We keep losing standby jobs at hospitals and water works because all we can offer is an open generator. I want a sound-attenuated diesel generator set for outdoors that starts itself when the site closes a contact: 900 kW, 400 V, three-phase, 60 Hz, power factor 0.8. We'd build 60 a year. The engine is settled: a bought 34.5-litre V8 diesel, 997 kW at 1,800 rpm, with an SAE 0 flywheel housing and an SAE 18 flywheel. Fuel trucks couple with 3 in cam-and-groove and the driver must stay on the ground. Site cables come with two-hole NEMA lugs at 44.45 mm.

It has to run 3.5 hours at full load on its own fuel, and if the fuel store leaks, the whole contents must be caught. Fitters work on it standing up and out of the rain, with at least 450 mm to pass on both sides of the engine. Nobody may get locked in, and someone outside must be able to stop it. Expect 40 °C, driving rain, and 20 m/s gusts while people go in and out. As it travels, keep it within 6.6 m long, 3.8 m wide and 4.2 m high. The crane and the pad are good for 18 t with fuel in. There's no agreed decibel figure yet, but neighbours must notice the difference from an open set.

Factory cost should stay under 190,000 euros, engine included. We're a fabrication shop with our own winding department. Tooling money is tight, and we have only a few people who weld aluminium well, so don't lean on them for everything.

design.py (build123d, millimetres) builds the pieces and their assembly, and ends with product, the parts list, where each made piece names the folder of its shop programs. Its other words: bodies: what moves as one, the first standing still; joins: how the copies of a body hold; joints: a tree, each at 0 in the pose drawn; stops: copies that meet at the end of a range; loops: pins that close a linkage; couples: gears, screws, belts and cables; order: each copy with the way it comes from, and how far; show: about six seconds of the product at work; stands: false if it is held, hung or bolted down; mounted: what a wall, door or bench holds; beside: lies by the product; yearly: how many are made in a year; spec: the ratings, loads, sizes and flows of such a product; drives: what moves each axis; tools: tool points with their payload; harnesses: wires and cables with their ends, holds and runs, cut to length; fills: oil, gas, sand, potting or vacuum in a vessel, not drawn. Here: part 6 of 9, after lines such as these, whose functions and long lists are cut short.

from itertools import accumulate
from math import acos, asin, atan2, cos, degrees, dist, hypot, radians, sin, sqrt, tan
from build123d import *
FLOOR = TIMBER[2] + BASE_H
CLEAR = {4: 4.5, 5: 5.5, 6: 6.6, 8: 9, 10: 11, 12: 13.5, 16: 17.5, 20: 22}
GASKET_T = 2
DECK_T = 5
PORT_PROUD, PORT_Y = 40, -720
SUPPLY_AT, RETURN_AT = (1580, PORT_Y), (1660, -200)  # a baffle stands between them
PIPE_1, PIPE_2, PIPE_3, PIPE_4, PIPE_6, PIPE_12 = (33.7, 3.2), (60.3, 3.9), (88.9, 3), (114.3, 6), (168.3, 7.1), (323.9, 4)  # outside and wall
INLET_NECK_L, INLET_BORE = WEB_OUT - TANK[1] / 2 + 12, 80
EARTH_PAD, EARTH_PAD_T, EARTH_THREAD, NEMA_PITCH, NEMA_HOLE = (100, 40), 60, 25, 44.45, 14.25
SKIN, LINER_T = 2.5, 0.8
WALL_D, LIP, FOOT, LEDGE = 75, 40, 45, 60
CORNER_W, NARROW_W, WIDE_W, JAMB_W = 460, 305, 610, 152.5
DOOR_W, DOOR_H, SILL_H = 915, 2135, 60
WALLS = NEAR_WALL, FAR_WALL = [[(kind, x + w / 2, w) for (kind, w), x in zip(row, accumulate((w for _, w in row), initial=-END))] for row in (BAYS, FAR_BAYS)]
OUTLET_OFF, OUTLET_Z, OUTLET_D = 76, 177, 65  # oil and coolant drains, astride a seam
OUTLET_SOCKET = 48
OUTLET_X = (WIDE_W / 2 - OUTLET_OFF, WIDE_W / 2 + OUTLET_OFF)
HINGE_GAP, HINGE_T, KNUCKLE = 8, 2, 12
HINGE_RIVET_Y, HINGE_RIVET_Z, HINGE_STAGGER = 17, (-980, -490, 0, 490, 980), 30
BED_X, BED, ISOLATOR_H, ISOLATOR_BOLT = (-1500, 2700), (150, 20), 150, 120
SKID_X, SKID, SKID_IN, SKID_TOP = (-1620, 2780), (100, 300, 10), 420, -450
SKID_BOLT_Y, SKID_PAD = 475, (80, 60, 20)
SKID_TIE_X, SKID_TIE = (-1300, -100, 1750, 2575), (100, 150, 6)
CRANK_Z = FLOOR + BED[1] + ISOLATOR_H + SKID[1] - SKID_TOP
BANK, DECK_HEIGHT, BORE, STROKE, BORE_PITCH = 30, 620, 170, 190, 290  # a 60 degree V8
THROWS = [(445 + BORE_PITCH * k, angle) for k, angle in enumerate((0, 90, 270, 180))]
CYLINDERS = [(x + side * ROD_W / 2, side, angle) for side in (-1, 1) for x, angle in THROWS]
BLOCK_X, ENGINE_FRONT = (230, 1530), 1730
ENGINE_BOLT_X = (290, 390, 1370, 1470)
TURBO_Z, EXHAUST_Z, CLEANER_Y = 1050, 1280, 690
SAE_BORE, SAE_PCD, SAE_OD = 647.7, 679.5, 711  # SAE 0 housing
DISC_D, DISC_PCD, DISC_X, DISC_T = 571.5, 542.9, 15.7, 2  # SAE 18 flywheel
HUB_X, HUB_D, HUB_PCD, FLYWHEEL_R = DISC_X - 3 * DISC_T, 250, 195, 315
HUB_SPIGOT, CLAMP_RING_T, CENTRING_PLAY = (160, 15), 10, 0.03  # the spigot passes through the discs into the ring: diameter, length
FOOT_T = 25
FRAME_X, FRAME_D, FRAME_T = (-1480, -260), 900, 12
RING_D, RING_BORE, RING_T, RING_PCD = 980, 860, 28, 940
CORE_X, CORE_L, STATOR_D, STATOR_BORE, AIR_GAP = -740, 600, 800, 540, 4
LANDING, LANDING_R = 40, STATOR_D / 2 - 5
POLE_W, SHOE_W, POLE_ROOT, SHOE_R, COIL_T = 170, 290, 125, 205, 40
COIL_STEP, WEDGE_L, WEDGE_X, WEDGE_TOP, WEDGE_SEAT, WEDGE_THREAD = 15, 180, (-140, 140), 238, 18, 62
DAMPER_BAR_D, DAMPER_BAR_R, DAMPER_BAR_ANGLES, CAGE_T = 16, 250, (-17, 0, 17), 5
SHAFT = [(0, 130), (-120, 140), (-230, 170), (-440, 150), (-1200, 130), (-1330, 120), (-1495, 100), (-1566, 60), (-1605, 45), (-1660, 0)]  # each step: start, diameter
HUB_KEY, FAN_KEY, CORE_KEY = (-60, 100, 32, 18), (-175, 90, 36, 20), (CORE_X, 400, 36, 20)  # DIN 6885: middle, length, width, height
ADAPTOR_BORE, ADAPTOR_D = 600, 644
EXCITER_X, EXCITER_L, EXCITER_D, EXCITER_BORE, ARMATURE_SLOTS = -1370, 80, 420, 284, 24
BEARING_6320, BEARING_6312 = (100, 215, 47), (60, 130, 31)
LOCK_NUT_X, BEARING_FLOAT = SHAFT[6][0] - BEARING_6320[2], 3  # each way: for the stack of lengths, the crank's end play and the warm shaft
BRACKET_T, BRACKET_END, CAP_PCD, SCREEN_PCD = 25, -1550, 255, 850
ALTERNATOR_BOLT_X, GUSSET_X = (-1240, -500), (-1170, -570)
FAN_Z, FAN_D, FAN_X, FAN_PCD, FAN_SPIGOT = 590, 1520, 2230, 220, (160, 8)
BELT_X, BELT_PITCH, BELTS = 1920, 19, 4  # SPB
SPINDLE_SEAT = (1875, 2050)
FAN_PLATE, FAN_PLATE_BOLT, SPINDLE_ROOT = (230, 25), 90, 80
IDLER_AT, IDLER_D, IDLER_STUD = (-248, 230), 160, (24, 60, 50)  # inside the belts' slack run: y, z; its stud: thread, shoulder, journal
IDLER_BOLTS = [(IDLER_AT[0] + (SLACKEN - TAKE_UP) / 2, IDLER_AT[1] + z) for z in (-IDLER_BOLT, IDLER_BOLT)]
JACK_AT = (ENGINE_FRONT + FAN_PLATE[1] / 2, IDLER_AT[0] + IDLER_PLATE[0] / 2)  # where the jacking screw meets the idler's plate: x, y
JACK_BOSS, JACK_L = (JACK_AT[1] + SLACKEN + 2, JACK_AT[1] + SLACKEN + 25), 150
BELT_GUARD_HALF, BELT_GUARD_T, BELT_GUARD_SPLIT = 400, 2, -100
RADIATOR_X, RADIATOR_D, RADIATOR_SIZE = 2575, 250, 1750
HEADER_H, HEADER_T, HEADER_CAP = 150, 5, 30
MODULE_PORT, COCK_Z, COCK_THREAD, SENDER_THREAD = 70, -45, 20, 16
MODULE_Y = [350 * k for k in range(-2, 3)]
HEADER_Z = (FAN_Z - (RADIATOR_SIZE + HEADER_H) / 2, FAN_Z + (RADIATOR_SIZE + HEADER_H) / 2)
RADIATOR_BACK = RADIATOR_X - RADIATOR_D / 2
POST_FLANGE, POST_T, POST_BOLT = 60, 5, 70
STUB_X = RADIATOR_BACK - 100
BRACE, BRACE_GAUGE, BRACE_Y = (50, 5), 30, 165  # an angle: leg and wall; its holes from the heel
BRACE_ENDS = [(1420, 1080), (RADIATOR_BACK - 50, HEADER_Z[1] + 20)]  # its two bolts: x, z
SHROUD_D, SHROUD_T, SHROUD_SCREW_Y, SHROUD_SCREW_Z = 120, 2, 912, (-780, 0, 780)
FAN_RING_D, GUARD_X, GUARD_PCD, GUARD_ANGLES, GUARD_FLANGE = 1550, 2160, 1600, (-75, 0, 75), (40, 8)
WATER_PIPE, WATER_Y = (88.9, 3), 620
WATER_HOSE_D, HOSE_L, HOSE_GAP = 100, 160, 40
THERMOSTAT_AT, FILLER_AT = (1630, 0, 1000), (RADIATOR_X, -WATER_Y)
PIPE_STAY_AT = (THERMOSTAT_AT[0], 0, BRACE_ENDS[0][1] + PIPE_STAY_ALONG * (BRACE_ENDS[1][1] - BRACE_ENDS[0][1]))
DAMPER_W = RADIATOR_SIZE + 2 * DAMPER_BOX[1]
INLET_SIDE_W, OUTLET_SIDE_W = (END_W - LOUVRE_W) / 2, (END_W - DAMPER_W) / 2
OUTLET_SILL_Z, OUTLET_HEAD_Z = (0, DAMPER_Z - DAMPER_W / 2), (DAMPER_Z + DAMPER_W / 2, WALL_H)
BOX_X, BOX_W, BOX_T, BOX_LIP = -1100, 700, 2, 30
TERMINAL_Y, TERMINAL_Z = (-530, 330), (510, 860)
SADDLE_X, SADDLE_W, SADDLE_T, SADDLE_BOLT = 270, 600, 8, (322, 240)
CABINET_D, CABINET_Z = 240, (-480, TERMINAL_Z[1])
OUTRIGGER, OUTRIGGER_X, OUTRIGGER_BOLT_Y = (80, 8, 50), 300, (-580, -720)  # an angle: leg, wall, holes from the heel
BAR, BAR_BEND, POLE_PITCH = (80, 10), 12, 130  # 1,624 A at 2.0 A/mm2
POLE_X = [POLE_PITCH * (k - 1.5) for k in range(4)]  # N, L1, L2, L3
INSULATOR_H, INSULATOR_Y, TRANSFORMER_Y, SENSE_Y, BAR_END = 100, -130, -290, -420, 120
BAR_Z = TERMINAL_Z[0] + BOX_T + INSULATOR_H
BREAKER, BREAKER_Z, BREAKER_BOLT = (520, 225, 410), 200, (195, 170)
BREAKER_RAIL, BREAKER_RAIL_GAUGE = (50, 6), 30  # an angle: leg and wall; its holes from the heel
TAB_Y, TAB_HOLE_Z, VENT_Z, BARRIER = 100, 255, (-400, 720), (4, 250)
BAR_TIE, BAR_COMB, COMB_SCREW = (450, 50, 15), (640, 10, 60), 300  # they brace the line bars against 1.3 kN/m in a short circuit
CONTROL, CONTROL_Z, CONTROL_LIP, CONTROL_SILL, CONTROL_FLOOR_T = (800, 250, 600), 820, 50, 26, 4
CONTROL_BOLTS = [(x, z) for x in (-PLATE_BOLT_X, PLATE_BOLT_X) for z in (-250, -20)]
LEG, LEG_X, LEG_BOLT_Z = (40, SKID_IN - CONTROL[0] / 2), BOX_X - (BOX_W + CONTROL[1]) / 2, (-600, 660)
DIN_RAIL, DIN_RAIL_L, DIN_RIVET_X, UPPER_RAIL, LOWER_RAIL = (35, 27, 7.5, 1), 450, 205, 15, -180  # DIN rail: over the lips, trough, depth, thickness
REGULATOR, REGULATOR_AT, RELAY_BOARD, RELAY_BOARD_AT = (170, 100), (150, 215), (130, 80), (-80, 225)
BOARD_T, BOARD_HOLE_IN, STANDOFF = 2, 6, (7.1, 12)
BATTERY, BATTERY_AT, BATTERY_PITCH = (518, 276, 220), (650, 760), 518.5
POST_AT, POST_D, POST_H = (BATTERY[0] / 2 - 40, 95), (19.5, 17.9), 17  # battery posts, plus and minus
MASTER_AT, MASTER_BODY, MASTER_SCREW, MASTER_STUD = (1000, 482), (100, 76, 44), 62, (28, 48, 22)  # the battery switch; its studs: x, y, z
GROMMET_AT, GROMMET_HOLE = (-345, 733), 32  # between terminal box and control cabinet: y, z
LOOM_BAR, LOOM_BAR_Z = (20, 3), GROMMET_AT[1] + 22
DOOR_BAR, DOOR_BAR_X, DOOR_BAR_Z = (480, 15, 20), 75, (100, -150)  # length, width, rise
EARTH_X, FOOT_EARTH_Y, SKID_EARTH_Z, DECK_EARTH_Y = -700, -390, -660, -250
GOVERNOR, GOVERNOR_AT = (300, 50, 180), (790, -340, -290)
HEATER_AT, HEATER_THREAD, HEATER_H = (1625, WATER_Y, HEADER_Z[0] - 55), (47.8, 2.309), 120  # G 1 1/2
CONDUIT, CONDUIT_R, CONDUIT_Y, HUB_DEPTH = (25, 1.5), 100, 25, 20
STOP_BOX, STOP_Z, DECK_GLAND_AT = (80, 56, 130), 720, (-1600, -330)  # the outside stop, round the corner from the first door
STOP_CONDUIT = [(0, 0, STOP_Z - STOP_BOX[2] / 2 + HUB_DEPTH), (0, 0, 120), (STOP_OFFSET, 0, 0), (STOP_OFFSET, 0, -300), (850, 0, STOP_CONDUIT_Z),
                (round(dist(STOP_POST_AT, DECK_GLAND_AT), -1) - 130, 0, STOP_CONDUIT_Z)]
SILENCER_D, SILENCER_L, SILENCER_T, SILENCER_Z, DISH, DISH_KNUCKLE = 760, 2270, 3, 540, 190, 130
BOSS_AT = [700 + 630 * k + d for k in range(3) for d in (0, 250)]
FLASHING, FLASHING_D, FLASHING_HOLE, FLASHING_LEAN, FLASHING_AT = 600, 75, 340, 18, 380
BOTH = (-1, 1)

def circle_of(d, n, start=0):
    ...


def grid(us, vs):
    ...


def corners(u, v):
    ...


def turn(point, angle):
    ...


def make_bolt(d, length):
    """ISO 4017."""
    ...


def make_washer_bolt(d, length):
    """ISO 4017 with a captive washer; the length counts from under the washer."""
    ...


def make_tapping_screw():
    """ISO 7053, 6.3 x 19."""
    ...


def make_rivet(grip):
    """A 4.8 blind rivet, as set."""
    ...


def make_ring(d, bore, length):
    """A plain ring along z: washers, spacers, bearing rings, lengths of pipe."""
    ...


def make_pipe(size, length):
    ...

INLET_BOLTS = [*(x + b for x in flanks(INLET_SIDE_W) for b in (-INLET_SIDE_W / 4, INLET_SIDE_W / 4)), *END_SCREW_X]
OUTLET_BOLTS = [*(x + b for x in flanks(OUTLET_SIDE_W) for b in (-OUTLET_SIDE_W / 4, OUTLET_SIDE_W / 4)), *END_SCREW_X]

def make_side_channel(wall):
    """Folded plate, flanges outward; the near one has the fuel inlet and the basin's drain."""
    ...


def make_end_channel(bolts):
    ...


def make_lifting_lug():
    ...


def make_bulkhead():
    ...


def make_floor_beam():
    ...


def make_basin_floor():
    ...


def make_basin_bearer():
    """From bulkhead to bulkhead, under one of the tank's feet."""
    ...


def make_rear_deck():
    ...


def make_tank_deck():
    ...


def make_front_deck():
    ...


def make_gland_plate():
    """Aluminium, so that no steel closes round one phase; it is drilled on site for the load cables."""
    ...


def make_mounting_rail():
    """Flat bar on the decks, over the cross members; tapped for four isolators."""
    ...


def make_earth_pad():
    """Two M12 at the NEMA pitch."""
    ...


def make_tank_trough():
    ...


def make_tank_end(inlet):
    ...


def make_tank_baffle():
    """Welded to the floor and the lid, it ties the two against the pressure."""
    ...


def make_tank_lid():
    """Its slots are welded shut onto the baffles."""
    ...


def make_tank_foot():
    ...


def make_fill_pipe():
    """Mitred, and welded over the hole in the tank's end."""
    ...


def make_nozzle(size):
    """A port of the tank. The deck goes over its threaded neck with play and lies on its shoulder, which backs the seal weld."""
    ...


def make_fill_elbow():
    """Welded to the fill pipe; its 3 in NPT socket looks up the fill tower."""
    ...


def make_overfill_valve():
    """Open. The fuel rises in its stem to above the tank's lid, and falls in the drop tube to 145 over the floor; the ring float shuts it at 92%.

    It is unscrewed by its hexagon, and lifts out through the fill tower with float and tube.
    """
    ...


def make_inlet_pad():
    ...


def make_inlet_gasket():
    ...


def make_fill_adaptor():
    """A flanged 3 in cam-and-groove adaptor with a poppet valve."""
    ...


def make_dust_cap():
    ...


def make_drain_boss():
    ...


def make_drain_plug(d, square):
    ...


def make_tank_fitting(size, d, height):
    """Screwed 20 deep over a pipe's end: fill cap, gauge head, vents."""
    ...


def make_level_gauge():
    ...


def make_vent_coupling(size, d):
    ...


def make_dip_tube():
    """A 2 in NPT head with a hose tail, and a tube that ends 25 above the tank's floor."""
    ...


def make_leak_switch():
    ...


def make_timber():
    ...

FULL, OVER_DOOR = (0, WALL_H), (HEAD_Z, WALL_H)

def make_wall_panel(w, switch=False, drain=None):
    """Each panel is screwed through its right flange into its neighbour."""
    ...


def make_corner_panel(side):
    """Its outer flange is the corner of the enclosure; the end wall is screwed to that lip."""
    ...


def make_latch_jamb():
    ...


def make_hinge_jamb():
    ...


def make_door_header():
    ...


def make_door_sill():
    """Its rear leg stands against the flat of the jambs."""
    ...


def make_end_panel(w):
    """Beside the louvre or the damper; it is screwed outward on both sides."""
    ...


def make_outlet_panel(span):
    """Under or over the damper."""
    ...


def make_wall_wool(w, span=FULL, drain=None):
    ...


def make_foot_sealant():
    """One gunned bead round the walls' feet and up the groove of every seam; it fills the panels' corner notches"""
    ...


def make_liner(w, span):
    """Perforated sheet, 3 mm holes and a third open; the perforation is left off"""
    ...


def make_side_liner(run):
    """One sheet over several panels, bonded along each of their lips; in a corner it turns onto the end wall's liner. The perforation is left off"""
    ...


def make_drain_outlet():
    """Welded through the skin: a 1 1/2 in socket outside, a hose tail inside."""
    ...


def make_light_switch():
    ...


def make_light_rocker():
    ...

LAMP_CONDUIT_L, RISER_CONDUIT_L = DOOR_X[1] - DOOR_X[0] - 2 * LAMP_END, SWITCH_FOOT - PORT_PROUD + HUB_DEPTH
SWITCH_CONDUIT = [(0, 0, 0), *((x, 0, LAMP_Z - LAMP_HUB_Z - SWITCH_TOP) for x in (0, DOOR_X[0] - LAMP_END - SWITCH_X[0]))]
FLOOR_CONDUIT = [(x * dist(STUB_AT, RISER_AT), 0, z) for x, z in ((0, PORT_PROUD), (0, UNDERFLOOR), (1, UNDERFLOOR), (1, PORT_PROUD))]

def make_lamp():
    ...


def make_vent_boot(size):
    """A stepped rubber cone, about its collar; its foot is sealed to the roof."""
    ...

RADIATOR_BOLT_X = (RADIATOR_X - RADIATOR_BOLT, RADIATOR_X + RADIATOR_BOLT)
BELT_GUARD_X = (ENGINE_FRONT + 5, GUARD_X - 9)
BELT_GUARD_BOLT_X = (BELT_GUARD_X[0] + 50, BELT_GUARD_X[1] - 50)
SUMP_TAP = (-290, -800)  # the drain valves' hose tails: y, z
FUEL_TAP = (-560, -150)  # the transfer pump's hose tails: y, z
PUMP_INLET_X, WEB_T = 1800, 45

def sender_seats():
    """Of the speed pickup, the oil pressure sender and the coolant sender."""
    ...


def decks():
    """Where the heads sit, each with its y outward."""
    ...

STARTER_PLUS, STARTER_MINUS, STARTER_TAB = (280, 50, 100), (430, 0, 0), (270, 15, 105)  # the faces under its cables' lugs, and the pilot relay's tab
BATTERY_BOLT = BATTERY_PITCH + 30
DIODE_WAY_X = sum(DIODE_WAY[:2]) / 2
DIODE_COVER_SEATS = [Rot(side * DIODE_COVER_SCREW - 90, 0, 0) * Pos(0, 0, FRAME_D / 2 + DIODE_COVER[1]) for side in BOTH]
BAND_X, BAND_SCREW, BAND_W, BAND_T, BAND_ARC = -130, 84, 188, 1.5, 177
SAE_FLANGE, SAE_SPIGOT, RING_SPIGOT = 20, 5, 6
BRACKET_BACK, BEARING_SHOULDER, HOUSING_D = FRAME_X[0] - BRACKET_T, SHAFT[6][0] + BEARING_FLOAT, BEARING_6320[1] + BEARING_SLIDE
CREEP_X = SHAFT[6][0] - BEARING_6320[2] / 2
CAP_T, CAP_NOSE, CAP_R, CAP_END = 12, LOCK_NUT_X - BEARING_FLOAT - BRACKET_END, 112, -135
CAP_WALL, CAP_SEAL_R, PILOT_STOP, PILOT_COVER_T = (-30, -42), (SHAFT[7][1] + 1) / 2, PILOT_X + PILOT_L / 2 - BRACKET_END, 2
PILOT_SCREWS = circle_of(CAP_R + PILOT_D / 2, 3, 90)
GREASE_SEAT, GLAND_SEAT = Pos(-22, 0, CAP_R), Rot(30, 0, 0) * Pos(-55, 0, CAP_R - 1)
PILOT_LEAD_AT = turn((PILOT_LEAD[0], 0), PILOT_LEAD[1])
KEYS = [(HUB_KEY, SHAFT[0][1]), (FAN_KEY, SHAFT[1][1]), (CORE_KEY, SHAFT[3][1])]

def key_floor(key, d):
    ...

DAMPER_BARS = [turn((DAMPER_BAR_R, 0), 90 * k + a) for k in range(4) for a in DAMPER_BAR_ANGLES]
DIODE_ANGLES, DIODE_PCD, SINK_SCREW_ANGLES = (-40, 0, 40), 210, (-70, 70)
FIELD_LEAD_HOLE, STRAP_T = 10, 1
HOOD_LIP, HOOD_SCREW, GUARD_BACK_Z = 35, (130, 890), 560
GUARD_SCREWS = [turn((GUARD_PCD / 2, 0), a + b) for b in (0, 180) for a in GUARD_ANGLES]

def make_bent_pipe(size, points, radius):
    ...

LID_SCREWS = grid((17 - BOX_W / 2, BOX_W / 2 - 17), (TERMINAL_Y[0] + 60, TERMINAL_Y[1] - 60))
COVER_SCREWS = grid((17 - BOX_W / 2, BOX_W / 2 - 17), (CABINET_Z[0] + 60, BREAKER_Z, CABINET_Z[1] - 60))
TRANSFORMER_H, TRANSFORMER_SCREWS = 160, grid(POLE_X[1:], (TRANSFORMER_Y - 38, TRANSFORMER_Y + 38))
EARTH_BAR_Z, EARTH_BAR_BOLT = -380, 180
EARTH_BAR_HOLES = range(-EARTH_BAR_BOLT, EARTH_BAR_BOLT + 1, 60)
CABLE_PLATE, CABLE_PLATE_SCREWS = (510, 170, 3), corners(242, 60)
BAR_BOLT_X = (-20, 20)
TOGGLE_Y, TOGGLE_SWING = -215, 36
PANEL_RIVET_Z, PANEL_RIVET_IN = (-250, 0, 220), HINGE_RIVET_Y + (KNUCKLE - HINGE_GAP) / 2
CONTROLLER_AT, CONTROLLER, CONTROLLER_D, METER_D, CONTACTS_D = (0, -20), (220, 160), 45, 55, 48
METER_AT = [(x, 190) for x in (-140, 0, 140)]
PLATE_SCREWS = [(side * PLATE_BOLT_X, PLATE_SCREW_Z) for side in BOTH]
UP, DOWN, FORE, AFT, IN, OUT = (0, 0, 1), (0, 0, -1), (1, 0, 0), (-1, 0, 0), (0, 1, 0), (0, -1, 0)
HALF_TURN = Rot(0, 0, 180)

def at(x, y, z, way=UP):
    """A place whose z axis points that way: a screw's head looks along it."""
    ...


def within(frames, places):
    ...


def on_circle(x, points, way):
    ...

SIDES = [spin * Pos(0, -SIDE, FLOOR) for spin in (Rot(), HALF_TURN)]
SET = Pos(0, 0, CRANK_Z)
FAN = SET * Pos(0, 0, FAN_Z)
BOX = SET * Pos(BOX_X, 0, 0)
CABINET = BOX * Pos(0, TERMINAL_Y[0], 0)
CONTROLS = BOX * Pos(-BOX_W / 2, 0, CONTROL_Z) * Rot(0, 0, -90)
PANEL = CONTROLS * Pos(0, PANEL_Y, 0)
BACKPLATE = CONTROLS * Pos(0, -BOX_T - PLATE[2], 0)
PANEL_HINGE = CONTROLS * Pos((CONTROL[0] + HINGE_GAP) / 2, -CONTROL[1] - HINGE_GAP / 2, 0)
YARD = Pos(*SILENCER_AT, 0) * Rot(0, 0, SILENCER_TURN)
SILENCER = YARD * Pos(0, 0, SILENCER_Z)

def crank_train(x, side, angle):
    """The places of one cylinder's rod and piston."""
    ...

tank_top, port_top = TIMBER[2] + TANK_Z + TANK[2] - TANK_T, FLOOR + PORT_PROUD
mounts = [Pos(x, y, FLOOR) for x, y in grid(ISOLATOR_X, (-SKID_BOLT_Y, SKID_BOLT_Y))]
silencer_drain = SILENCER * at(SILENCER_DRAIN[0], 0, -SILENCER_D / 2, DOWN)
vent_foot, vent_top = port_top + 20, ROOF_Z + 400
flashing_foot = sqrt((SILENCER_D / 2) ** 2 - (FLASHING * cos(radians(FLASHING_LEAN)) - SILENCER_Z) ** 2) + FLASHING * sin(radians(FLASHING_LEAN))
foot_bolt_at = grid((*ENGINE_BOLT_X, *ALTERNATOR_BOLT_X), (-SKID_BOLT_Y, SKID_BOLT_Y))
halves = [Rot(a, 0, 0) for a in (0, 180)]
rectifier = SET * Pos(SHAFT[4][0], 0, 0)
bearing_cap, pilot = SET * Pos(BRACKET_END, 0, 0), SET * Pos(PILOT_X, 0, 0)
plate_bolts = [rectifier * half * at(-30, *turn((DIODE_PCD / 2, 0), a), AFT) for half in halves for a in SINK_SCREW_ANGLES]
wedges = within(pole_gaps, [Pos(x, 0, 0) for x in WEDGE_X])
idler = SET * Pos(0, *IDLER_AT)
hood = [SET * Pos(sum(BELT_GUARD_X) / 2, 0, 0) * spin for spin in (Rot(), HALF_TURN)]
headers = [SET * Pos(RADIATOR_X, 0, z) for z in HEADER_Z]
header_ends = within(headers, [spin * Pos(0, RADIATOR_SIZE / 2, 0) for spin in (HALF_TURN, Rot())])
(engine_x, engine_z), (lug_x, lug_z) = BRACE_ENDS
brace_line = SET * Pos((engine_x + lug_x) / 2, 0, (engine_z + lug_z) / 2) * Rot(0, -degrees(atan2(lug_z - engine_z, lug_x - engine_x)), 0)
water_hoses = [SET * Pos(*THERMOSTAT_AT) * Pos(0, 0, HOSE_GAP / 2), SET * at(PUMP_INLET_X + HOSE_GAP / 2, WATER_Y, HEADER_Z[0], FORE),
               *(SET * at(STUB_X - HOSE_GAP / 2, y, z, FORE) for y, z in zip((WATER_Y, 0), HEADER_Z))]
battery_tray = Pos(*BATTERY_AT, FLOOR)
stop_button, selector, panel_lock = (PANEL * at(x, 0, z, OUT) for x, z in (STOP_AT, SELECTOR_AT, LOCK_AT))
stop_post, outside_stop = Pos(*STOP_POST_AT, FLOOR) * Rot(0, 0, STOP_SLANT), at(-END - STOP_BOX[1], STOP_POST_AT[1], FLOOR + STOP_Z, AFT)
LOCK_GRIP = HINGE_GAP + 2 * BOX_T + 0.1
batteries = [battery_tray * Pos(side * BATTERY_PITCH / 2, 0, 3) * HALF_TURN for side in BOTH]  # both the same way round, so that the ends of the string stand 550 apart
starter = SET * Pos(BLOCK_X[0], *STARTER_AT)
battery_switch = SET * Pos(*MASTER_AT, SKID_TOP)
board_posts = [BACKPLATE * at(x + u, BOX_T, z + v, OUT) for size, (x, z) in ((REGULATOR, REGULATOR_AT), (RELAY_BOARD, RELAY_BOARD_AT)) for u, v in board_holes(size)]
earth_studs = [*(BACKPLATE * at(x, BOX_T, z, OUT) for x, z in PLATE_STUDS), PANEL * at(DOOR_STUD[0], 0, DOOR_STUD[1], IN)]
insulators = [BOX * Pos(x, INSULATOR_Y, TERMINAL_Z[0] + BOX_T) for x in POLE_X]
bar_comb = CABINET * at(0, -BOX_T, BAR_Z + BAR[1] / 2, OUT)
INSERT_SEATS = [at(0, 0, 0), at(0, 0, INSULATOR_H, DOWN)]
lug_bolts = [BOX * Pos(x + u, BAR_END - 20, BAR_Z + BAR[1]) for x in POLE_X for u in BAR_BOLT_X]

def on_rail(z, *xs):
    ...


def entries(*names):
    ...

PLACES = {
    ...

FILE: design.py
    "Shield boss": [SILENCER * Pos(x, 0, SILENCER_D / 2) for x in BOSS_AT],
    "Silencer boss": [silencer_drain],
    "Flashing": [YARD * Pos(FLASHING_AT, flashing_foot, 0) * Rot(FLASHING_LEAN, 0, 0) * Pos(0, 0, FLASHING / 2 - 1.3)],
    # skid and engine
    "Isolator": within(mounts, [Pos(0, 0, BED[1])]),
    "Isolator bolt": within(mounts, [Pos(side * ISOLATOR_BOLT, 0, BED[1] + 12) for side in BOTH]),
    "Skid bolt": within(mounts, [Pos(0, 0, BED[1] + ISOLATOR_H + SKID[2])]),
    "Near skid rail": [SET * Pos(0, -SKID_IN, SKID_TOP)],
    "Far skid rail": [SET * Pos(0, SKID_IN, SKID_TOP)],
    "Skid tie": [SET * Pos(x, 0, SKID_TOP - 190) for x in SKID_TIE_X],
    "Outrigger": [BOX * Pos(side * OUTRIGGER_X - OUTRIGGER[2], -SKID_IN - SKID[2], CABINET_Z[0]) * Rot(0, 90, 0) for side in BOTH],
    "Mounting bolt": [SET * Pos(*p, SKID_TOP + FOOT_T) for p in foot_bolt_at],
    "Skid pad": [SET * at(*p, SKID_TOP - SKID[2], DOWN) for p in foot_bolt_at if p[0] in ALTERNATOR_BOLT_X],
    "Engine pad": [SET * at(*p, SKID_TOP - SKID[2], DOWN) for p in foot_bolt_at if p[0] in ENGINE_BOLT_X[::2]],
    "Engine block": [SET],
    "Crankshaft": [SET],
    "Cylinder head": within([SET * Pos(BORE_PITCH * (len(THROWS) - 1) / 2, 0, 0)], decks()[::len(THROWS)]),
    "Connecting rod": [crank_train(*cylinder)[0] for cylinder in CYLINDERS],
    "Piston": [crank_train(*cylinder)[1] for cylinder in CYLINDERS],
    "Engine exhaust": [SET],
    "Engine intake": [SET],
    "Air cleaner": [SET * Pos(60, side * CLEANER_Y, TURBO_Z) for side in BOTH],
    "Oil filter": [SET * Pos(900, -480, 40)],
    "Fuel filter": [SET * Pos(1380, -535, 200)],
    "Starter": [starter],
    "Governor": [SET * Pos(*GOVERNOR_AT)],
    "Stud fuse": [starter * at(*STARTER_PLUS, FORE)],
    "Speed pickup": [SET * sender_seats()[0]],
    "Oil sender": [SET * sender_seats()[1]],
    "Coolant sender": [SET * sender_seats()[2]],
    "Jacket heater": [SET * at(*HEATER_AT, DOWN)],
    "Drain hose": [Pos(x, 0, FLOOR) for x in OUTLET_X],
    "Fuel hose": [Pos(*SUPPLY_AT, FLOOR)],
    "Return hose": [Pos(*RETURN_AT, FLOOR)],
    "Hose clip": [*(p for x in OUTLET_X for p in (SET * at(x, SUMP_TAP[0] + 18, SUMP_TAP[1], IN), SIDES[0] * at(x, 102, OUTLET_Z, IN))),
                  *(p for x, y in (SUPPLY_AT, RETURN_AT) for p in (SET * Pos(x, FUEL_TAP[0], FUEL_TAP[1] + 18), Pos(x, y, port_top + 52)))],
    "Battery tray": [battery_tray * Rot(90, 0, 0)],
    "Battery anchor": [battery_tray * Pos(side * BATTERY_BOLT, 0, 0) for side in BOTH],
    "Battery": batteries,
    "Battery bar": [battery_tray * Pos(0, 0, BATTERY[2] + 3)],
    "Battery bolt": [battery_tray * Pos(side * BATTERY_BOLT, 0, BATTERY[2] + 13) for side in BOTH],
    "Plus clamp": [battery * Pos(POST_AT[0], -POST_AT[1], BATTERY[2]) * Rot(0, 0, a) for battery, a in zip(batteries, (180, 0))],
    "Minus clamp": within(batteries, [Pos(*POST_AT, BATTERY[2]) * HALF_TURN]),
    "Battery switch": [battery_switch],
    "Battery knob": [battery_switch * Pos(0, 0, MASTER_BODY[2])],
    "Battery switch screw": [battery_switch * Pos(side * MASTER_SCREW, 0, 6) for side in BOTH],
    # alternator
    "Stator core": [SET * Pos(CORE_X, 0, 0)],
    "Stator winding": [SET * Pos(CORE_X, 0, 0)],
    "Landing bar": [SET * Rot(60 * k, 0, 0) * Pos(CORE_X, LANDING_R, 0) for k in range(6)],
    "Frame shell": [SET],
    "Diode cover": [SET * Pos(DIODE_WAY_X, 0, 0)],
    "Diode cover screw": within([SET * Pos(DIODE_WAY_X, 0, 0)], DIODE_COVER_SEATS),
    "Frame ring": [SET * Pos(x, 0, 0) for x in (FRAME_X[0], FRAME_X[1] - RING_T)],
    "Alternator foot": [SET * Pos(sum(ALTERNATOR_BOLT_X) / 2, 0, SKID_TOP) * spin * Pos(0, SKID_BOLT_Y, 0) for spin in (HALF_TURN, Rot())],
    "Foot gusset": [SET * Pos(x, 0, 0) * spin for spin in (HALF_TURN, Rot()) for x in GUSSET_X],
    "Box saddle": [BOX * spin * Pos(SADDLE_X, 0, 0) for spin in (HALF_TURN, Rot())],
    "Saddle side": [BOX * spin * Pos(0, -SADDLE_W / 2, TERMINAL_Z[0]) for spin in (Rot(), HALF_TURN)],
    "Adaptor": [SET],
    "Housing bolt": on_circle(-SAE_FLANGE, circle_of(SAE_PCD, 16, 11.25), AFT),
    "Frame bolt": on_circle(FRAME_X[1] + BRACKET_T, circle_of(RING_PCD, 8, 22.5), FORE) + on_circle(FRAME_X[0] - BRACKET_T, circle_of(RING_PCD, 8, 22.5), AFT),
    "Outlet band": within([SET * Pos(BAND_X, 0, 0)], halves),
    "Band screw": [SET * Rot(a + side * BAND_SCREW - 90, 0, 0) * Pos(BAND_X, 0, ADAPTOR_D / 2 + BAND_T) for a in (0, 180) for side in BOTH],
    "End bracket": [SET],
    "Bearing cap": [bearing_cap],
    "Cap bolt": on_circle(BRACKET_END - CAP_T, circle_of(CAP_PCD, 4, 45), AFT),
    "Grease nipple": [bearing_cap * GREASE_SEAT],
    "Inlet screen": [SET * Pos(BRACKET_BACK, 0, 0)],
    "Inlet screen bolt": on_circle(BRACKET_BACK - BAND_T, circle_of(SCREEN_PCD, 4), AFT),

    "Rotor bearing inner": [SET * at(SHAFT[6][0], 0, 0, AFT)],
    "Rotor bearing outer": [SET * at(SHAFT[6][0], 0, 0, AFT)],
    "Creep ring": [SET * at(CREEP_X, 0, 0, AFT)],
    "Bearing nut": [SET * at(LOCK_NUT_X, 0, 0, AFT)],
    "Rotor shaft": [SET],
    "Hub key": [SET * Pos(HUB_KEY[0], 0, key_floor(*KEYS[0]))],
    "Fan key": [SET * Pos(FAN_KEY[0], 0, key_floor(*KEYS[1]))],
    "Core key": [SET * Pos(CORE_KEY[0], 0, key_floor(*KEYS[2]))],
    "Rotor core": [SET * Pos(CORE_X, 0, 0)],
    "Damper bar": [SET * Pos(CORE_X, *p) for p in DAMPER_BARS],
    "Cage plate": [SET * Pos(CORE_X + x, 0, 0) for x in (-CORE_L / 2 - CAGE_T, CORE_L / 2)],
    "Field coil": [SET * Rot(90 * k, 0, 0) * Pos(CORE_X, 0, POLE_ROOT + 5) for k in range(4)],
    "Coil wedge": wedges,
    "Wedge bolt": within(wedges, [Pos(0, 0, WEDGE_TOP)]),
    "Coil support": [SET * Rot(90 * k, 0, 0) * Pos(CORE_X, 0, SHOE_R) for k in range(4)],
    "Rotor fan": [SET * Pos(SHAFT[1][0], 0, 0)],
    "Drive hub": [SET * Pos(HUB_X, 0, 0)],
    "Drive disc": [SET * Pos(HUB_X + DISC_T * k, 0, 0) for k in range(3)],
    "Clamp ring": [SET * Pos(DISC_X, 0, 0)],
    "Hub bolt": on_circle(DISC_X + CLAMP_RING_T, circle_of(HUB_PCD, 8, 22.5), FORE),
    "Disc bolt": on_circle(HUB_X, circle_of(DISC_PCD, 6), AFT),
    "Exciter field": [SET * Pos(EXCITER_X, 0, 0)],
    "Exciter coil": [SET * Rot(45 * k, 0, 0) * Pos(EXCITER_X, 0, 152) for k in range(8)],
    "Exciter armature": [SET * Pos(EXCITER_X, 0, 0)],
    "Armature winding": [SET * Pos(EXCITER_X, 0, 0)],
    "Rectifier hub": [rectifier],
    "Diode plate": within([rectifier * Pos(-20, 0, 0)], halves),
    "Diode": [rectifier * at(-30, *turn((DIODE_PCD / 2, 0), a), AFT) for a in DIODE_ANGLES],
    "Reverse diode": [rectifier * at(-30, *turn((-DIODE_PCD / 2, 0), a), AFT) for a in DIODE_ANGLES],
    "Diode plate bolt": [bolt * Pos(0, 0, STRAP_T * (bolt.position.Z < CRANK_Z)) for bolt in plate_bolts],
    "Varistor": [rectifier * Pos(-30, 0, 0)],
    "Pilot core": [pilot],
    "Pilot winding": [pilot],
    "Magnet hub": [SET * Pos(SHAFT[8][0], 0, 0)],
    "Magnet ring": [pilot],
    "Pilot cover": [bearing_cap * Pos(CAP_END, 0, 0)],
    "Pilot cover screw": [bearing_cap * at(CAP_END - PILOT_COVER_T, *p, AFT) for p in PILOT_SCREWS],
    "Pilot gland": [bearing_cap * GLAND_SEAT],
    "Screen grommet": on_circle(BRACKET_BACK - BAND_T / 2, [PILOT_LEAD_AT], AFT),
    # fan drive and radiator
    "Fan plate": [FAN * Pos(ENGINE_FRONT, 0, 0)],
    "Fan plate bolt": [FAN * at(ENGINE_FRONT + FAN_PLATE[1], *p, FORE) for p in corners(FAN_PLATE_BOLT, FAN_PLATE_BOLT)],
    "Idler plate": [idler * Pos(ENGINE_FRONT, 0, 0)],
    "Idler bolt": on_circle(ENGINE_FRONT + FAN_PLATE[1], IDLER_BOLTS, FORE),
    "Idler stud": [idler],
    "Idler pulley": [idler],
    "Jacking screw": [SET * at(JACK_AT[0], JACK_AT[1] + JACK_L, IDLER_AT[1], IN)],
    "Jacking nut": [SET * at(JACK_AT[0], JACK_BOSS[1], IDLER_AT[1], IN) * Rot(0, 0, 30)],
    "Fan spindle": [FAN * Pos(ENGINE_FRONT, 0, 0)],
    "Fan bearing inner": [FAN * at(SPINDLE_SEAT[0], 0, 0, FORE), FAN * at(SPINDLE_SEAT[1], 0, 0, AFT)],
    "Fan bearing outer": [FAN * at(SPINDLE_SEAT[0], 0, 0, FORE), FAN * at(SPINDLE_SEAT[1], 0, 0, AFT)],
    "Bearing spacer": [FAN * at(SPINDLE_SEAT[0] + BEARING_6312[2], 0, 0, FORE)],
    "Spindle washer": [FAN * at(SPINDLE_SEAT[1], 0, 0, FORE)],
    "Spindle bolt": [FAN * at(SPINDLE_SEAT[1] + 10, 0, 0, FORE)],
    "Fan pulley": [FAN],
    "Belt": [SET * Pos(BELT_X + BELT_PITCH * (k - (BELTS - 1) / 2), 0, 0) for k in range(BELTS)],
    "Fan": [FAN * Pos(FAN_X, 0, 0)],
    "Fan bolt": [FAN * at(FAN_X + 10, *p, FORE) for p in circle_of(FAN_PCD, 6)],
    "Belt guard": hood,
    "Guard back": [SET * Pos(BELT_GUARD_X[0] + BELT_GUARD_T / 2, 0, 0) * spin for spin in (Rot(), HALF_TURN)],
    "Guard pan": [SET * Pos(BELT_GUARD_X[0], 0, 0)],
    "Belt guard bolt": [SET * Pos(*p, SKID_TOP + 2 * BELT_GUARD_T) for p in grid(BELT_GUARD_BOLT_X, (-SKID_BOLT_Y, SKID_BOLT_Y))],
    "Hood screw": within(hood, [at(HOOD_SCREW[0], -BELT_GUARD_T, HOOD_SCREW[1], OUT)]),
    "Bottom tank": headers[:1],
    "Top tank": headers[1:],
    "Header cap": header_ends[::3],
    "Drain header cap": header_ends[1:2],
    "Drain cock": [header_ends[1] * at(0, 0, COCK_Z, IN)],
    "Switch header cap": header_ends[2:3],
    "Coolant level switch": [header_ends[2] * at(0, 0, COCK_Z, IN)],
    "Water stub": [SET * at(STUB_X, y, z, FORE) for y, z in zip((WATER_Y, 0), HEADER_Z)],
    "Filler neck": [headers[1] * Pos(0, -WATER_Y, HEADER_H / 2)],
    "Pressure cap": [headers[1] * Pos(0, -WATER_Y, HEADER_H / 2 + PORT_PROUD)],
    "Core module": [FAN * Pos(RADIATOR_X, y, 0) for y in MODULE_Y],
    "Core seal": [FAN * at(RADIATOR_X, y, side * RADIATOR_SIZE / 2, (0, 0, -side)) for side in BOTH for y in MODULE_Y],
    "Radiator post": [FAN * half * Pos(RADIATOR_X, RADIATOR_SIZE / 2, 0) for half in halves],
    "Post bolt": within(headers, [at(x, side * (RADIATOR_SIZE / 2 + POST_T), 0, (0, side, 0)) for side, x in corners(1, POST_BOLT)]),
    "Radiator foot": [SET * Pos(RADIATOR_X, side * SKID_BOLT_Y, SKID_TOP) for side in BOTH],
    "Radiator bolt": [SET * at(*p, SKID_TOP - SKID[2], DOWN) for p in grid(RADIATOR_BOLT_X, (-SKID_BOLT_Y, SKID_BOLT_Y))],
    "Brace lug": [SET * Pos(lug_x, side * (BRACE_Y - 7.5), lug_z) for side in BOTH],
    "Radiator brace": [brace_line * spin * Pos(0, BRACE_Y, -BRACE_GAUGE) for spin in (HALF_TURN, Rot())],
    "Brace bolt": [SET * at(x, side * (BRACE_Y + BRACE[1]), z, (0, side, 0)) for side in BOTH for x, z in BRACE_ENDS] + [SET * Pos(*PIPE_STAY_AT) * at(0, BRACE_Y + BRACE[1], 0, IN)],
    "Fan shroud": [FAN * Pos(RADIATOR_BACK - SHROUD_D, 0, 0)],
    "Shroud screw": [FAN * at(RADIATOR_BACK - SHROUD_T, *p, AFT) for p in grid((-SHROUD_SCREW_Y, SHROUD_SCREW_Y), SHROUD_SCREW_Z)],
    "Fan guard bolt": [FAN * at(GUARD_X - 3, *p, AFT) for p in GUARD_SCREWS],
    "Fan ring": [FAN * at(GUARD_X, 0, 0, FORE)],
    "Guard flange": [FAN * Pos(GUARD_X, 0, 0)],
    "Fan guard": within([FAN * Pos(GUARD_X, 0, 0)], halves),
    "Top water pipe": [SET * Pos(*THERMOSTAT_AT) * Pos(0, 0, HOSE_GAP)],
    "Pipe stay": [SET * Pos(*PIPE_STAY_AT)],
    "Bottom water pipe": [SET * at(PUMP_INLET_X + HOSE_GAP, WATER_Y, HEADER_Z[0], FORE)],
    "Water hose": water_hoses,
    "Water hose clip": within(water_hoses, [Pos(0, 0, side * 55) for side in BOTH]),
    # output and control
    "Terminal box": [BOX * Pos(0, 0, TERMINAL_Z[0])],
    "Terminal box end": [BOX * Pos(0, TERMINAL_Y[1] - BOX_T, TERMINAL_Z[0]) * Rot(-90, 0, 0)],
    "Lid gasket": [BOX * Pos(0, 0, TERMINAL_Z[1])],
    "Terminal lid": [BOX * Pos(0, 0, TERMINAL_Z[1] + GASKET_T)],
    "Breaker cabinet": [CABINET],
    "Cabinet top": [CABINET * Pos(0, 0, CABINET_Z[1] - BOX_T)],
    "Cabinet floor": [CABINET * Pos(0, 0, CABINET_Z[0])],
    "Breaker rail": [CABINET * Pos(0, 0, BREAKER_Z) * Rot(0, a, 0) * Pos(0, 0, BREAKER_BOLT[1] - BREAKER_RAIL_GAUGE) for a in (0, 180)],
    "Cabinet bolt": [BOX * Pos(*p, CABINET_Z[0] + BOX_T) for p in grid((-OUTRIGGER_X, OUTRIGGER_X), OUTRIGGER_BOLT_Y)]
    + [BOX * Pos(*p, TERMINAL_Z[0] + BOX_T) for p in corners(*SADDLE_BOLT)],
    "Cable plate": [CABINET * Pos(0, -CABINET_D / 2, CABINET_Z[0] + BOX_T)],
    "Cable plate screw": [CABINET * Pos(x, y - CABINET_D / 2, CABINET_Z[0] + BOX_T + CABLE_PLATE[2]) for x, y in CABLE_PLATE_SCREWS],
    "Breaker cover": [CABINET * Pos(0, -CABINET_D, 0)],
    "Cover screw": [CABINET * at(x, -CABINET_D - BOX_T, z, OUT) for x, z in COVER_SCREWS] + [BOX * Pos(*p, TERMINAL_Z[1] + GASKET_T + BOX_T) for p in LID_SCREWS],
    "Breaker": [CABINET * Pos(0, 0, BREAKER_Z)],
    "Breaker handle": [CABINET * Pos(0, TOGGLE_Y, BREAKER_Z) * Rot(TOGGLE_SWING / 2, 0, 0)],
    "Breaker bolt": [CABINET * at(x, BREAKER_RAIL[1], BREAKER_Z + z, IN) for x, z in corners(*BREAKER_BOLT)],
    "Line bar": [CABINET * Pos(x, 0, BAR_Z) for x in POLE_X],
    "Load bar": [CABINET * Pos(x, -TAB_Y, BREAKER_Z - TAB_HOLE_Z) for x in POLE_X],
    "Terminal bolt": [CABINET * at(x + u, -TAB_Y - BAR[1], BREAKER_Z + side * TAB_HOLE_Z, OUT) for x in POLE_X for u in BAR_BOLT_X for side in BOTH],
    "Earth bar": [CABINET * Pos(0, -BOX_T, EARTH_BAR_Z)],
    "Earth bar bolt": [CABINET * at(side * EARTH_BAR_BOLT, 0, EARTH_BAR_Z, IN) for side in BOTH] + [CABINET * at(EARTH_BAR_HOLES[1], -BOX_T - 10, EARTH_BAR_Z, OUT)],
    "Insulator": insulators,
    "Insulator insert": within(insulators, INSERT_SEATS),
    "Insulator bolt": [BOX * at(*p, TERMINAL_Z[0], DOWN) for p in grid(POLE_X, [INSULATOR_Y])],
    "Bar bolt": [BOX * Pos(*p, BAR_Z + BAR[1] + BAR_TIE[2]) for p in grid(POLE_X, [INSULATOR_Y])],
    "Bar tie": [BOX * Pos(0, INSULATOR_Y, BAR_Z + BAR[1])],
    "Bar comb": [bar_comb],
    "Comb screw": [bar_comb * Pos(side * COMB_SCREW, 0, BAR_COMB[1]) for side in BOTH],
    "Current transformer": [BOX * Pos(x, TRANSFORMER_Y, TERMINAL_Z[0] + BOX_T) for x in POLE_X[1:]],
    "Transformer screw": [BOX * Pos(*p, TERMINAL_Z[0] + BOX_T + 6) for p in TRANSFORMER_SCREWS],
    "Lug bolt": lug_bolts,
    "Lug nut": within(lug_bolts, [at(0, 0, -BAR[1], DOWN)]),
    "Sensing screw": [BOX * Pos(x, SENSE_Y, BAR_Z + BAR[1]) for x in POLE_X],
    "Earth bolt": [SET * Pos(EARTH_X, FOOT_EARTH_Y, SKID_TOP + FOOT_T), SET * at(EARTH_X, -SKID_IN, SKID_EARTH_Z, IN), Pos(EARTH_X, DECK_EARTH_Y, FLOOR + EARTH_PAD_T)],
    "Loom bar": [BOX * Pos(0, GROMMET_AT[0], LOOM_BAR_Z)],
    "Grommet": [BOX * at(-BOX_W / 2, *GROMMET_AT, AFT)],
    "Control cabinet": [CONTROLS],
    "Control cabinet end": [CONTROLS * Pos(0, 0, CONTROL[2] / 2) * Rot(0, 180, 0)],
    "Control cabinet floor": [CONTROLS * Pos(0, 0, -CONTROL[2] / 2)],
    "Cabinet leg": [SET * Pos(LEG_X, side * (SKID_IN - LEG[1] / 2), 0) for side in BOTH],
    "Leg bolt": [SET * at(LEG_X, side * y, z, (0, side * way, 0)) for side in BOTH for y, z, way in zip((SKID_IN + SKID[2], CONTROL[0] / 2 - BOX_T), LEG_BOLT_Z, (1, -1))],
    "Mounting plate": [BACKPLATE],
    "Plate screw": [CONTROLS * at(x, 0, z, IN) for x, z in PLATE_SCREWS],
    "DIN rail": [BACKPLATE * Pos(0, 0, z) for z in (UPPER_RAIL, LOWER_RAIL)],
    "Rail rivet": [BACKPLATE * at(x, -DIN_RAIL[3], z, OUT) for x, z in grid((-DIN_RIVET_X, DIN_RIVET_X), (UPPER_RAIL, LOWER_RAIL))],
    "Site switch": on_rail(UPPER_RAIL, -180),
    "Heater breaker": on_rail(UPPER_RAIL, -153),
    "Auxiliary breaker": on_rail(UPPER_RAIL, -135),
    "Battery charger": on_rail(UPPER_RAIL, -80),
    "Control breaker": on_rail(UPPER_RAIL, -12),
    "Fuse holder": on_rail(UPPER_RAIL, 190),
    "Short terminal strip": on_rail(LOWER_RAIL, -180, -125, -60),
    "Long terminal strip": on_rail(UPPER_RAIL, 95),
    "Engine terminal strip": on_rail(LOWER_RAIL, 98),
    "Standoff": board_posts,
    "Regulator board": [BACKPLATE * at(REGULATOR_AT[0], BOX_T - STANDOFF[1], REGULATOR_AT[1], OUT)],
    "Relay board": [BACKPLATE * at(RELAY_BOARD_AT[0], BOX_T - STANDOFF[1], RELAY_BOARD_AT[1], OUT)],
    "Board screw": within(board_posts, [Pos(0, 0, STANDOFF[1] + BOARD_T)]),
    "Earth stud": earth_studs,
    "Earth nut": within(earth_studs, [Pos(0, 0, BOX_T)]),
    "Site inlet": entries("site"),
    "Remote inlet": entries("remote"),
    "Cable gland": entries("heater", "battery"),
    "Lamp gland": [*entries("lamps", "stop"), Pos(*DECK_GLAND_AT, FLOOR)],
    "Loom gland": entries("engine"),
    "Control bolt": [CONTROLS * at(x, -2 * BOX_T, z, OUT) for x, z in CONTROL_BOLTS],
    "Control nut": [CONTROLS * at(x, BOX_T, z, IN) for x, z in CONTROL_BOLTS],
    "Control door": [PANEL],
    "Door bar": [PANEL * Pos(DOOR_BAR_X, BOX_T, z) for z in DOOR_BAR_Z],
    "Cabinet hinge leaf": [PANEL_HINGE * Rot(0, 180, 0)],
    "Panel hinge leaf": [PANEL_HINGE * Rot(0, 0, 90)],
    "Cabinet hinge rivet": [CONTROLS * at(CONTROL[0] / 2 + HINGE_T, PANEL_RIVET_IN - CONTROL[1], -z - HINGE_STAGGER, FORE) for z in PANEL_RIVET_Z]
    + [PANEL * at(CONTROL[0] / 2 - PANEL_RIVET_IN, 0, z, OUT) for z in PANEL_RIVET_Z],
    "Panel seal": [PANEL * Pos(0, BOX_T, 0)],
    "Controller": [PANEL * Pos(CONTROLLER_AT[0], 0, CONTROLLER_AT[1])],
    "Meter": [PANEL * Pos(x, 0, z) for x, z in METER_AT],
    "Stop collar": [stop_button, outside_stop],
    "Stop button": [stop_button, outside_stop],
    "Selector collar": [selector],
    "Selector knob": [selector],
    "Contact block": within([stop_button, selector], [at(0, 0, -BOX_T, DOWN)]),
    "Lock collar": [panel_lock],
    "Lock knob": [panel_lock],
    "Lock nut": [panel_lock * at(0, 0, -BOX_T, DOWN)],
    "Lock cam": [panel_lock * Pos(0, 0, -LOCK_GRIP)],
    "Lock screw": [panel_lock * at(0, 0, -LOCK_GRIP - 3, DOWN)],
}

# A standard fastener that serves in several places is one item in the list of pieces.
COMMON = {
    "Bolt M5x10": ["Rose screw", "Pilot cover screw"],
    "Bolt M6x12": ["Gland plate screw", "Diode cover screw", "Band screw", "Shroud screw", "Sensing screw", "Lock screw", "Latch cover screw", "Lever screw"],
    "Bolt M8x16": ["Keeper bolt", "Battery switch screw", "Inlet screen bolt", "Belt guard bolt", "Control bolt", "Fan guard bolt"],
    "Bolt M10x20": ["Cabinet bolt", "Earth bar bolt", "Insulator bolt"],
    "Bolt M10x30": ["Leg bolt", "Cap bolt", "Breaker bolt"],
    "Bolt M12x20": ["Earth bolt", "Post bolt"],
    "Bolt M12x30": ["Adaptor bolt", "Fan bolt", "Brace bolt"],
    "Bolt M16x30": ["Isolator bolt", "Disc bolt", "Radiator bolt", "Spindle bolt"],
    "Bolt M16x50": ["Frame bolt", "Fan plate bolt"],
    "Bolt M20x40": ["Skid bolt", "Rain cap bolt"],
    "Bolt M20x50": ["Hub bolt", "Bellows bolt"],
    "Washer bolt M12x35": ["Lug bolt", "Terminal bolt"],
    "Nut M12": ["Jacking nut", "Lug nut"],
    "Wall bolt": ["Foot bolt", "Rail screw"],
    "Stay screw": ["Stay pivot", "Stay pin"],
    "Tapping screw": ["Seam screw", "Lamp screw", "Gable screw", "Hood screw", "Cable plate screw", "Cover screw", "Comb screw", "Transformer screw", "Plate screw"],
    "Short rivet": ["Liner rivet", "Door rivet", "Ceiling rivet"],
    "Long rivet": ["Frame hinge rivet", "Door hinge rivet", "Drip rivet"],
}
NAMES = {use: [f"{piece}-{before + k + 1}" for k in range(len(PLACES[use]))]
         for piece, uses in COMMON.items() for use, before in zip(uses, accumulate((len(PLACES[use]) for use in uses), initial=0))}
PLACES |= {piece: [place for use in uses for place in PLACES[use]] for piece, uses in COMMON.items()}


def copies(name, piece):
    return [place * piece for place in PLACES[name]]


if __name__ == "__main__":
    tapping_screw, liner_rivet, hinge_rivet = make_tapping_screw(), make_rivet(SKIN + LINER_T), make_rivet(SKIN + HINGE_T)
    assembly = Compound(children=[
        *copies("Timber block", make_timber()),  # Timber block
        *copies("Near channel", make_side_channel(NEAR_WALL)),  # Near channel
        *copies("Far channel", make_side_channel(FAR_WALL)),  # Far channel
        *copies("Inlet end channel", make_end_channel(INLET_BOLTS)),  # Inlet end channel
        *copies("Outlet end channel", make_end_channel(OUTLET_BOLTS)),  # Outlet end channel
        *copies("Lifting lug", make_lifting_lug()),  # Lifting lug
        *copies("Bulkhead", make_bulkhead()),  # Bulkhead
        *copies("Floor beam", make_floor_beam()),  # Floor beam
        *copies("Basin floor", make_basin_floor()),  # Basin floor
        *copies("Basin bearer", make_basin_bearer()),  # Basin bearer
        *copies("Rear deck", make_rear_deck()),  # Rear deck
        *copies("Tank deck", make_tank_deck()),  # Tank deck
        *copies("Front deck", make_front_deck()),  # Front deck
        *copies("Gland plate", make_gland_plate()),  # Gland plate
        *copies("Bolt M6x12", make_bolt(6, 12)),  # Bolt M6x12
        *copies("Mounting rail", make_mounting_rail()),  # Mounting rail
        *copies("Earth pad", make_earth_pad()),  # Earth pad
        *copies("Tank foot", make_tank_foot()),  # Tank foot
        *copies("Tank trough", make_tank_trough()),  # Tank trough
        *copies("Near tank end", make_tank_end(True)),  # Near tank end
        *copies("Far tank end", make_tank_end(False)),  # Far tank end
        *copies("Tank baffle", make_tank_baffle()),  # Tank baffle
        *copies("Tank lid", make_tank_lid()),  # Tank lid
        *copies("Tank riser", make_nozzle(PIPE_2)),  # Tank riser
        *copies("Relief riser", make_nozzle(PIPE_4)),  # Relief riser
        *copies("Fill tower", make_nozzle(PIPE_6)),  # Fill tower
        *copies("Fill pipe", make_fill_pipe()),  # Fill pipe
        *copies("Fill elbow", make_fill_elbow()),  # Fill elbow
        *copies("Overfill valve", make_overfill_valve()),  # Overfill valve
        *copies("Basin vent nipple", make_pipe(PIPE_4, DECK_T + PORT_PROUD)),  # Basin vent nipple
        *copies("Leak switch nipple", make_pipe(PIPE_2, DECK_T + PORT_PROUD)),  # Leak switch nipple
        *copies("Inlet neck", make_pipe(PIPE_4, INLET_NECK_L)),  # Inlet neck
        *copies("Inlet pad", make_inlet_pad()),  # Inlet pad
        *copies("Inlet gasket", make_inlet_gasket()),  # Inlet gasket
        *copies("Fill adaptor", make_fill_adaptor()),  # Fill adaptor
        *copies("Bolt M12x30", make_bolt(12, 30)),  # Bolt M12x30
        *copies("Dust cap", make_dust_cap()),  # Dust cap
        *copies("Drain boss", make_drain_boss()),  # Drain boss
        *copies("Drain plug", make_drain_plug(PIPE_1[0], 22)),  # Drain plug
        *copies("Fill cap", make_tank_fitting(PIPE_6, 175, 35)),  # Fill cap
        *copies("Level gauge", make_level_gauge()),  # Level gauge
        *copies("Emergency vent", make_tank_fitting(PIPE_4, 160, 70)),  # Emergency vent
        *copies("Dip tube", make_dip_tube()),  # Dip tube
        *copies("Leak switch", make_leak_switch()),  # Leak switch
        *copies("Vent coupling", make_vent_coupling(PIPE_2, 73)),  # Vent coupling
        *copies("Vent pipe", make_pipe(PIPE_2, vent_top - vent_foot)),  # Vent pipe
        *copies("Vent boot", make_vent_boot(PIPE_2)),  # Vent boot
        *copies("Vent cap", make_tank_fitting(PIPE_2, 105, 55)),  # Vent cap
        *copies("Relief coupling", make_vent_coupling(PIPE_4, 132)),  # Relief coupling
        *copies("Relief pipe", make_pipe(PIPE_4, vent_top - vent_foot)),  # Relief pipe
        *copies("Relief boot", make_vent_boot(PIPE_4)),  # Relief boot
        *copies("Left corner panel", make_corner_panel(-1)),  # Left corner panel
        *copies("Right corner panel", make_corner_panel(1)),  # Right corner panel
        *copies("Narrow panel", make_wall_panel(NARROW_W)),  # Narrow panel
        *copies("Switch panel", make_wall_panel(NARROW_W, switch=True)),  # Switch panel
        *copies("Narrow drain panel", make_wall_panel(NARROW_W, switch=True, drain=-1)),  # Narrow drain panel
        *copies("Wide drain panel", make_wall_panel(WIDE_W, drain=1)),  # Wide drain panel
        *copies("Wide panel", make_wall_panel(WIDE_W)),  # Wide panel
        *copies("Latch jamb", make_latch_jamb()),  # Latch jamb
        *copies("Hinge jamb", make_hinge_jamb()),  # Hinge jamb
        *copies("Door header", make_door_header()),  # Door header
        *copies("Door sill", make_door_sill()),  # Door sill
        *copies("Inlet side panel", make_end_panel(INLET_SIDE_W)),  # Inlet side panel
        *copies("Outlet side panel", make_end_panel(OUTLET_SIDE_W)),  # Outlet side panel
        *copies("Outlet sill panel", make_outlet_panel(OUTLET_SILL_Z)),  # Outlet sill panel
        *copies("Outlet head panel", make_outlet_panel(OUTLET_HEAD_Z)),  # Outlet head panel
        *copies("Tapping screw", tapping_screw),  # Tapping screw
        *copies("Wall bolt", make_washer_bolt(10, 16)),  # Wall bolt
        *copies("Foot sealant", make_foot_sealant()),  # Foot sealant
        *copies("Corner wool", make_wall_wool(CORNER_W)),  # Corner wool
        *copies("Narrow wool", make_wall_wool(NARROW_W)),  # Narrow wool
        *copies("Narrow drain wool", make_wall_wool(NARROW_W, drain=-1)),  # Narrow drain wool
        *copies("Wide drain wool", make_wall_wool(WIDE_W, drain=1)),  # Wide drain wool
        *copies("Wide wool", make_wall_wool(WIDE_W)),  # Wide wool
        *copies("Jamb wool", make_wall_wool(JAMB_W)),  # Jamb wool
        *copies("Header wool", make_wall_wool(DOOR_W, OVER_DOOR)),  # Header wool
        *copies("Outlet side wool", make_wall_wool(OUTLET_SIDE_W)),  # Outlet side wool
        *copies("Outlet sill wool", make_wall_wool(DAMPER_W, OUTLET_SILL_Z)),  # Outlet sill wool
        *copies("Outlet head wool", make_wall_wool(DAMPER_W, OUTLET_HEAD_Z)),  # Outlet head wool
        *copies("Left liner", make_side_liner("Left")),  # Left liner
        *copies("Right liner", make_side_liner("Right")),  # Right liner
        *copies("Middle liner", make_side_liner("Middle")),  # Middle liner
        *copies("Far liner", make_side_liner("Far")),  # Far liner
        *copies("Far end liner", make_side_liner("Far end")),  # Far end liner
        *copies("Header liner", make_liner(DOOR_W, OVER_DOOR)),  # Header liner
        *copies("Inlet side liner", make_liner(INLET_SIDE_W, FULL)),  # Inlet side liner
        *copies("Outlet side liner", make_liner(OUTLET_SIDE_W, FULL)),  # Outlet side liner
        *copies("Outlet sill liner", make_liner(DAMPER_W, OUTLET_SILL_Z)),  # Outlet sill liner
        *copies("Outlet head liner", make_liner(DAMPER_W, OUTLET_HEAD_Z)),  # Outlet head liner
        *copies("Short rivet", liner_rivet),  # Short rivet
        *copies("Drain outlet", make_drain_outlet()),  # Drain outlet
        *copies("Outlet plug", make_drain_plug(OUTLET_SOCKET, 28)),  # Outlet plug
        *copies("Light switch", make_light_switch()),  # Light switch
        *copies("Light rocker", make_light_rocker()),  # Light rocker
        *copies("Switch spacer", make_ring(13, CLEAR[6], WALL_D - 2 * SKIN)),  # Switch spacer
        *copies("Switch bolt", make_bolt(6, 90)),  # Switch bolt

        *copies("Lamp", make_lamp()),  # Lamp
        *copies("Lamp conduit", make_pipe(CONDUIT, LAMP_CONDUIT_L)),  # Lamp conduit
        *copies("Switch conduit", make_bent_pipe(CONDUIT, SWITCH_CONDUIT, CONDUIT_R)),  # Switch conduit
        *copies("Riser conduit", make_pipe(CONDUIT, RISER_CONDUIT_L)),  # Riser conduit
        *copies("Floor conduit", make_bent_pipe(PIPE_1, FLOOR_CONDUIT, CONDUIT_R)),  # Floor conduit
        *copies("Stop conduit", make_bent_pipe(PIPE_1, STOP_CONDUIT, CONDUIT_R)),  # Stop conduit
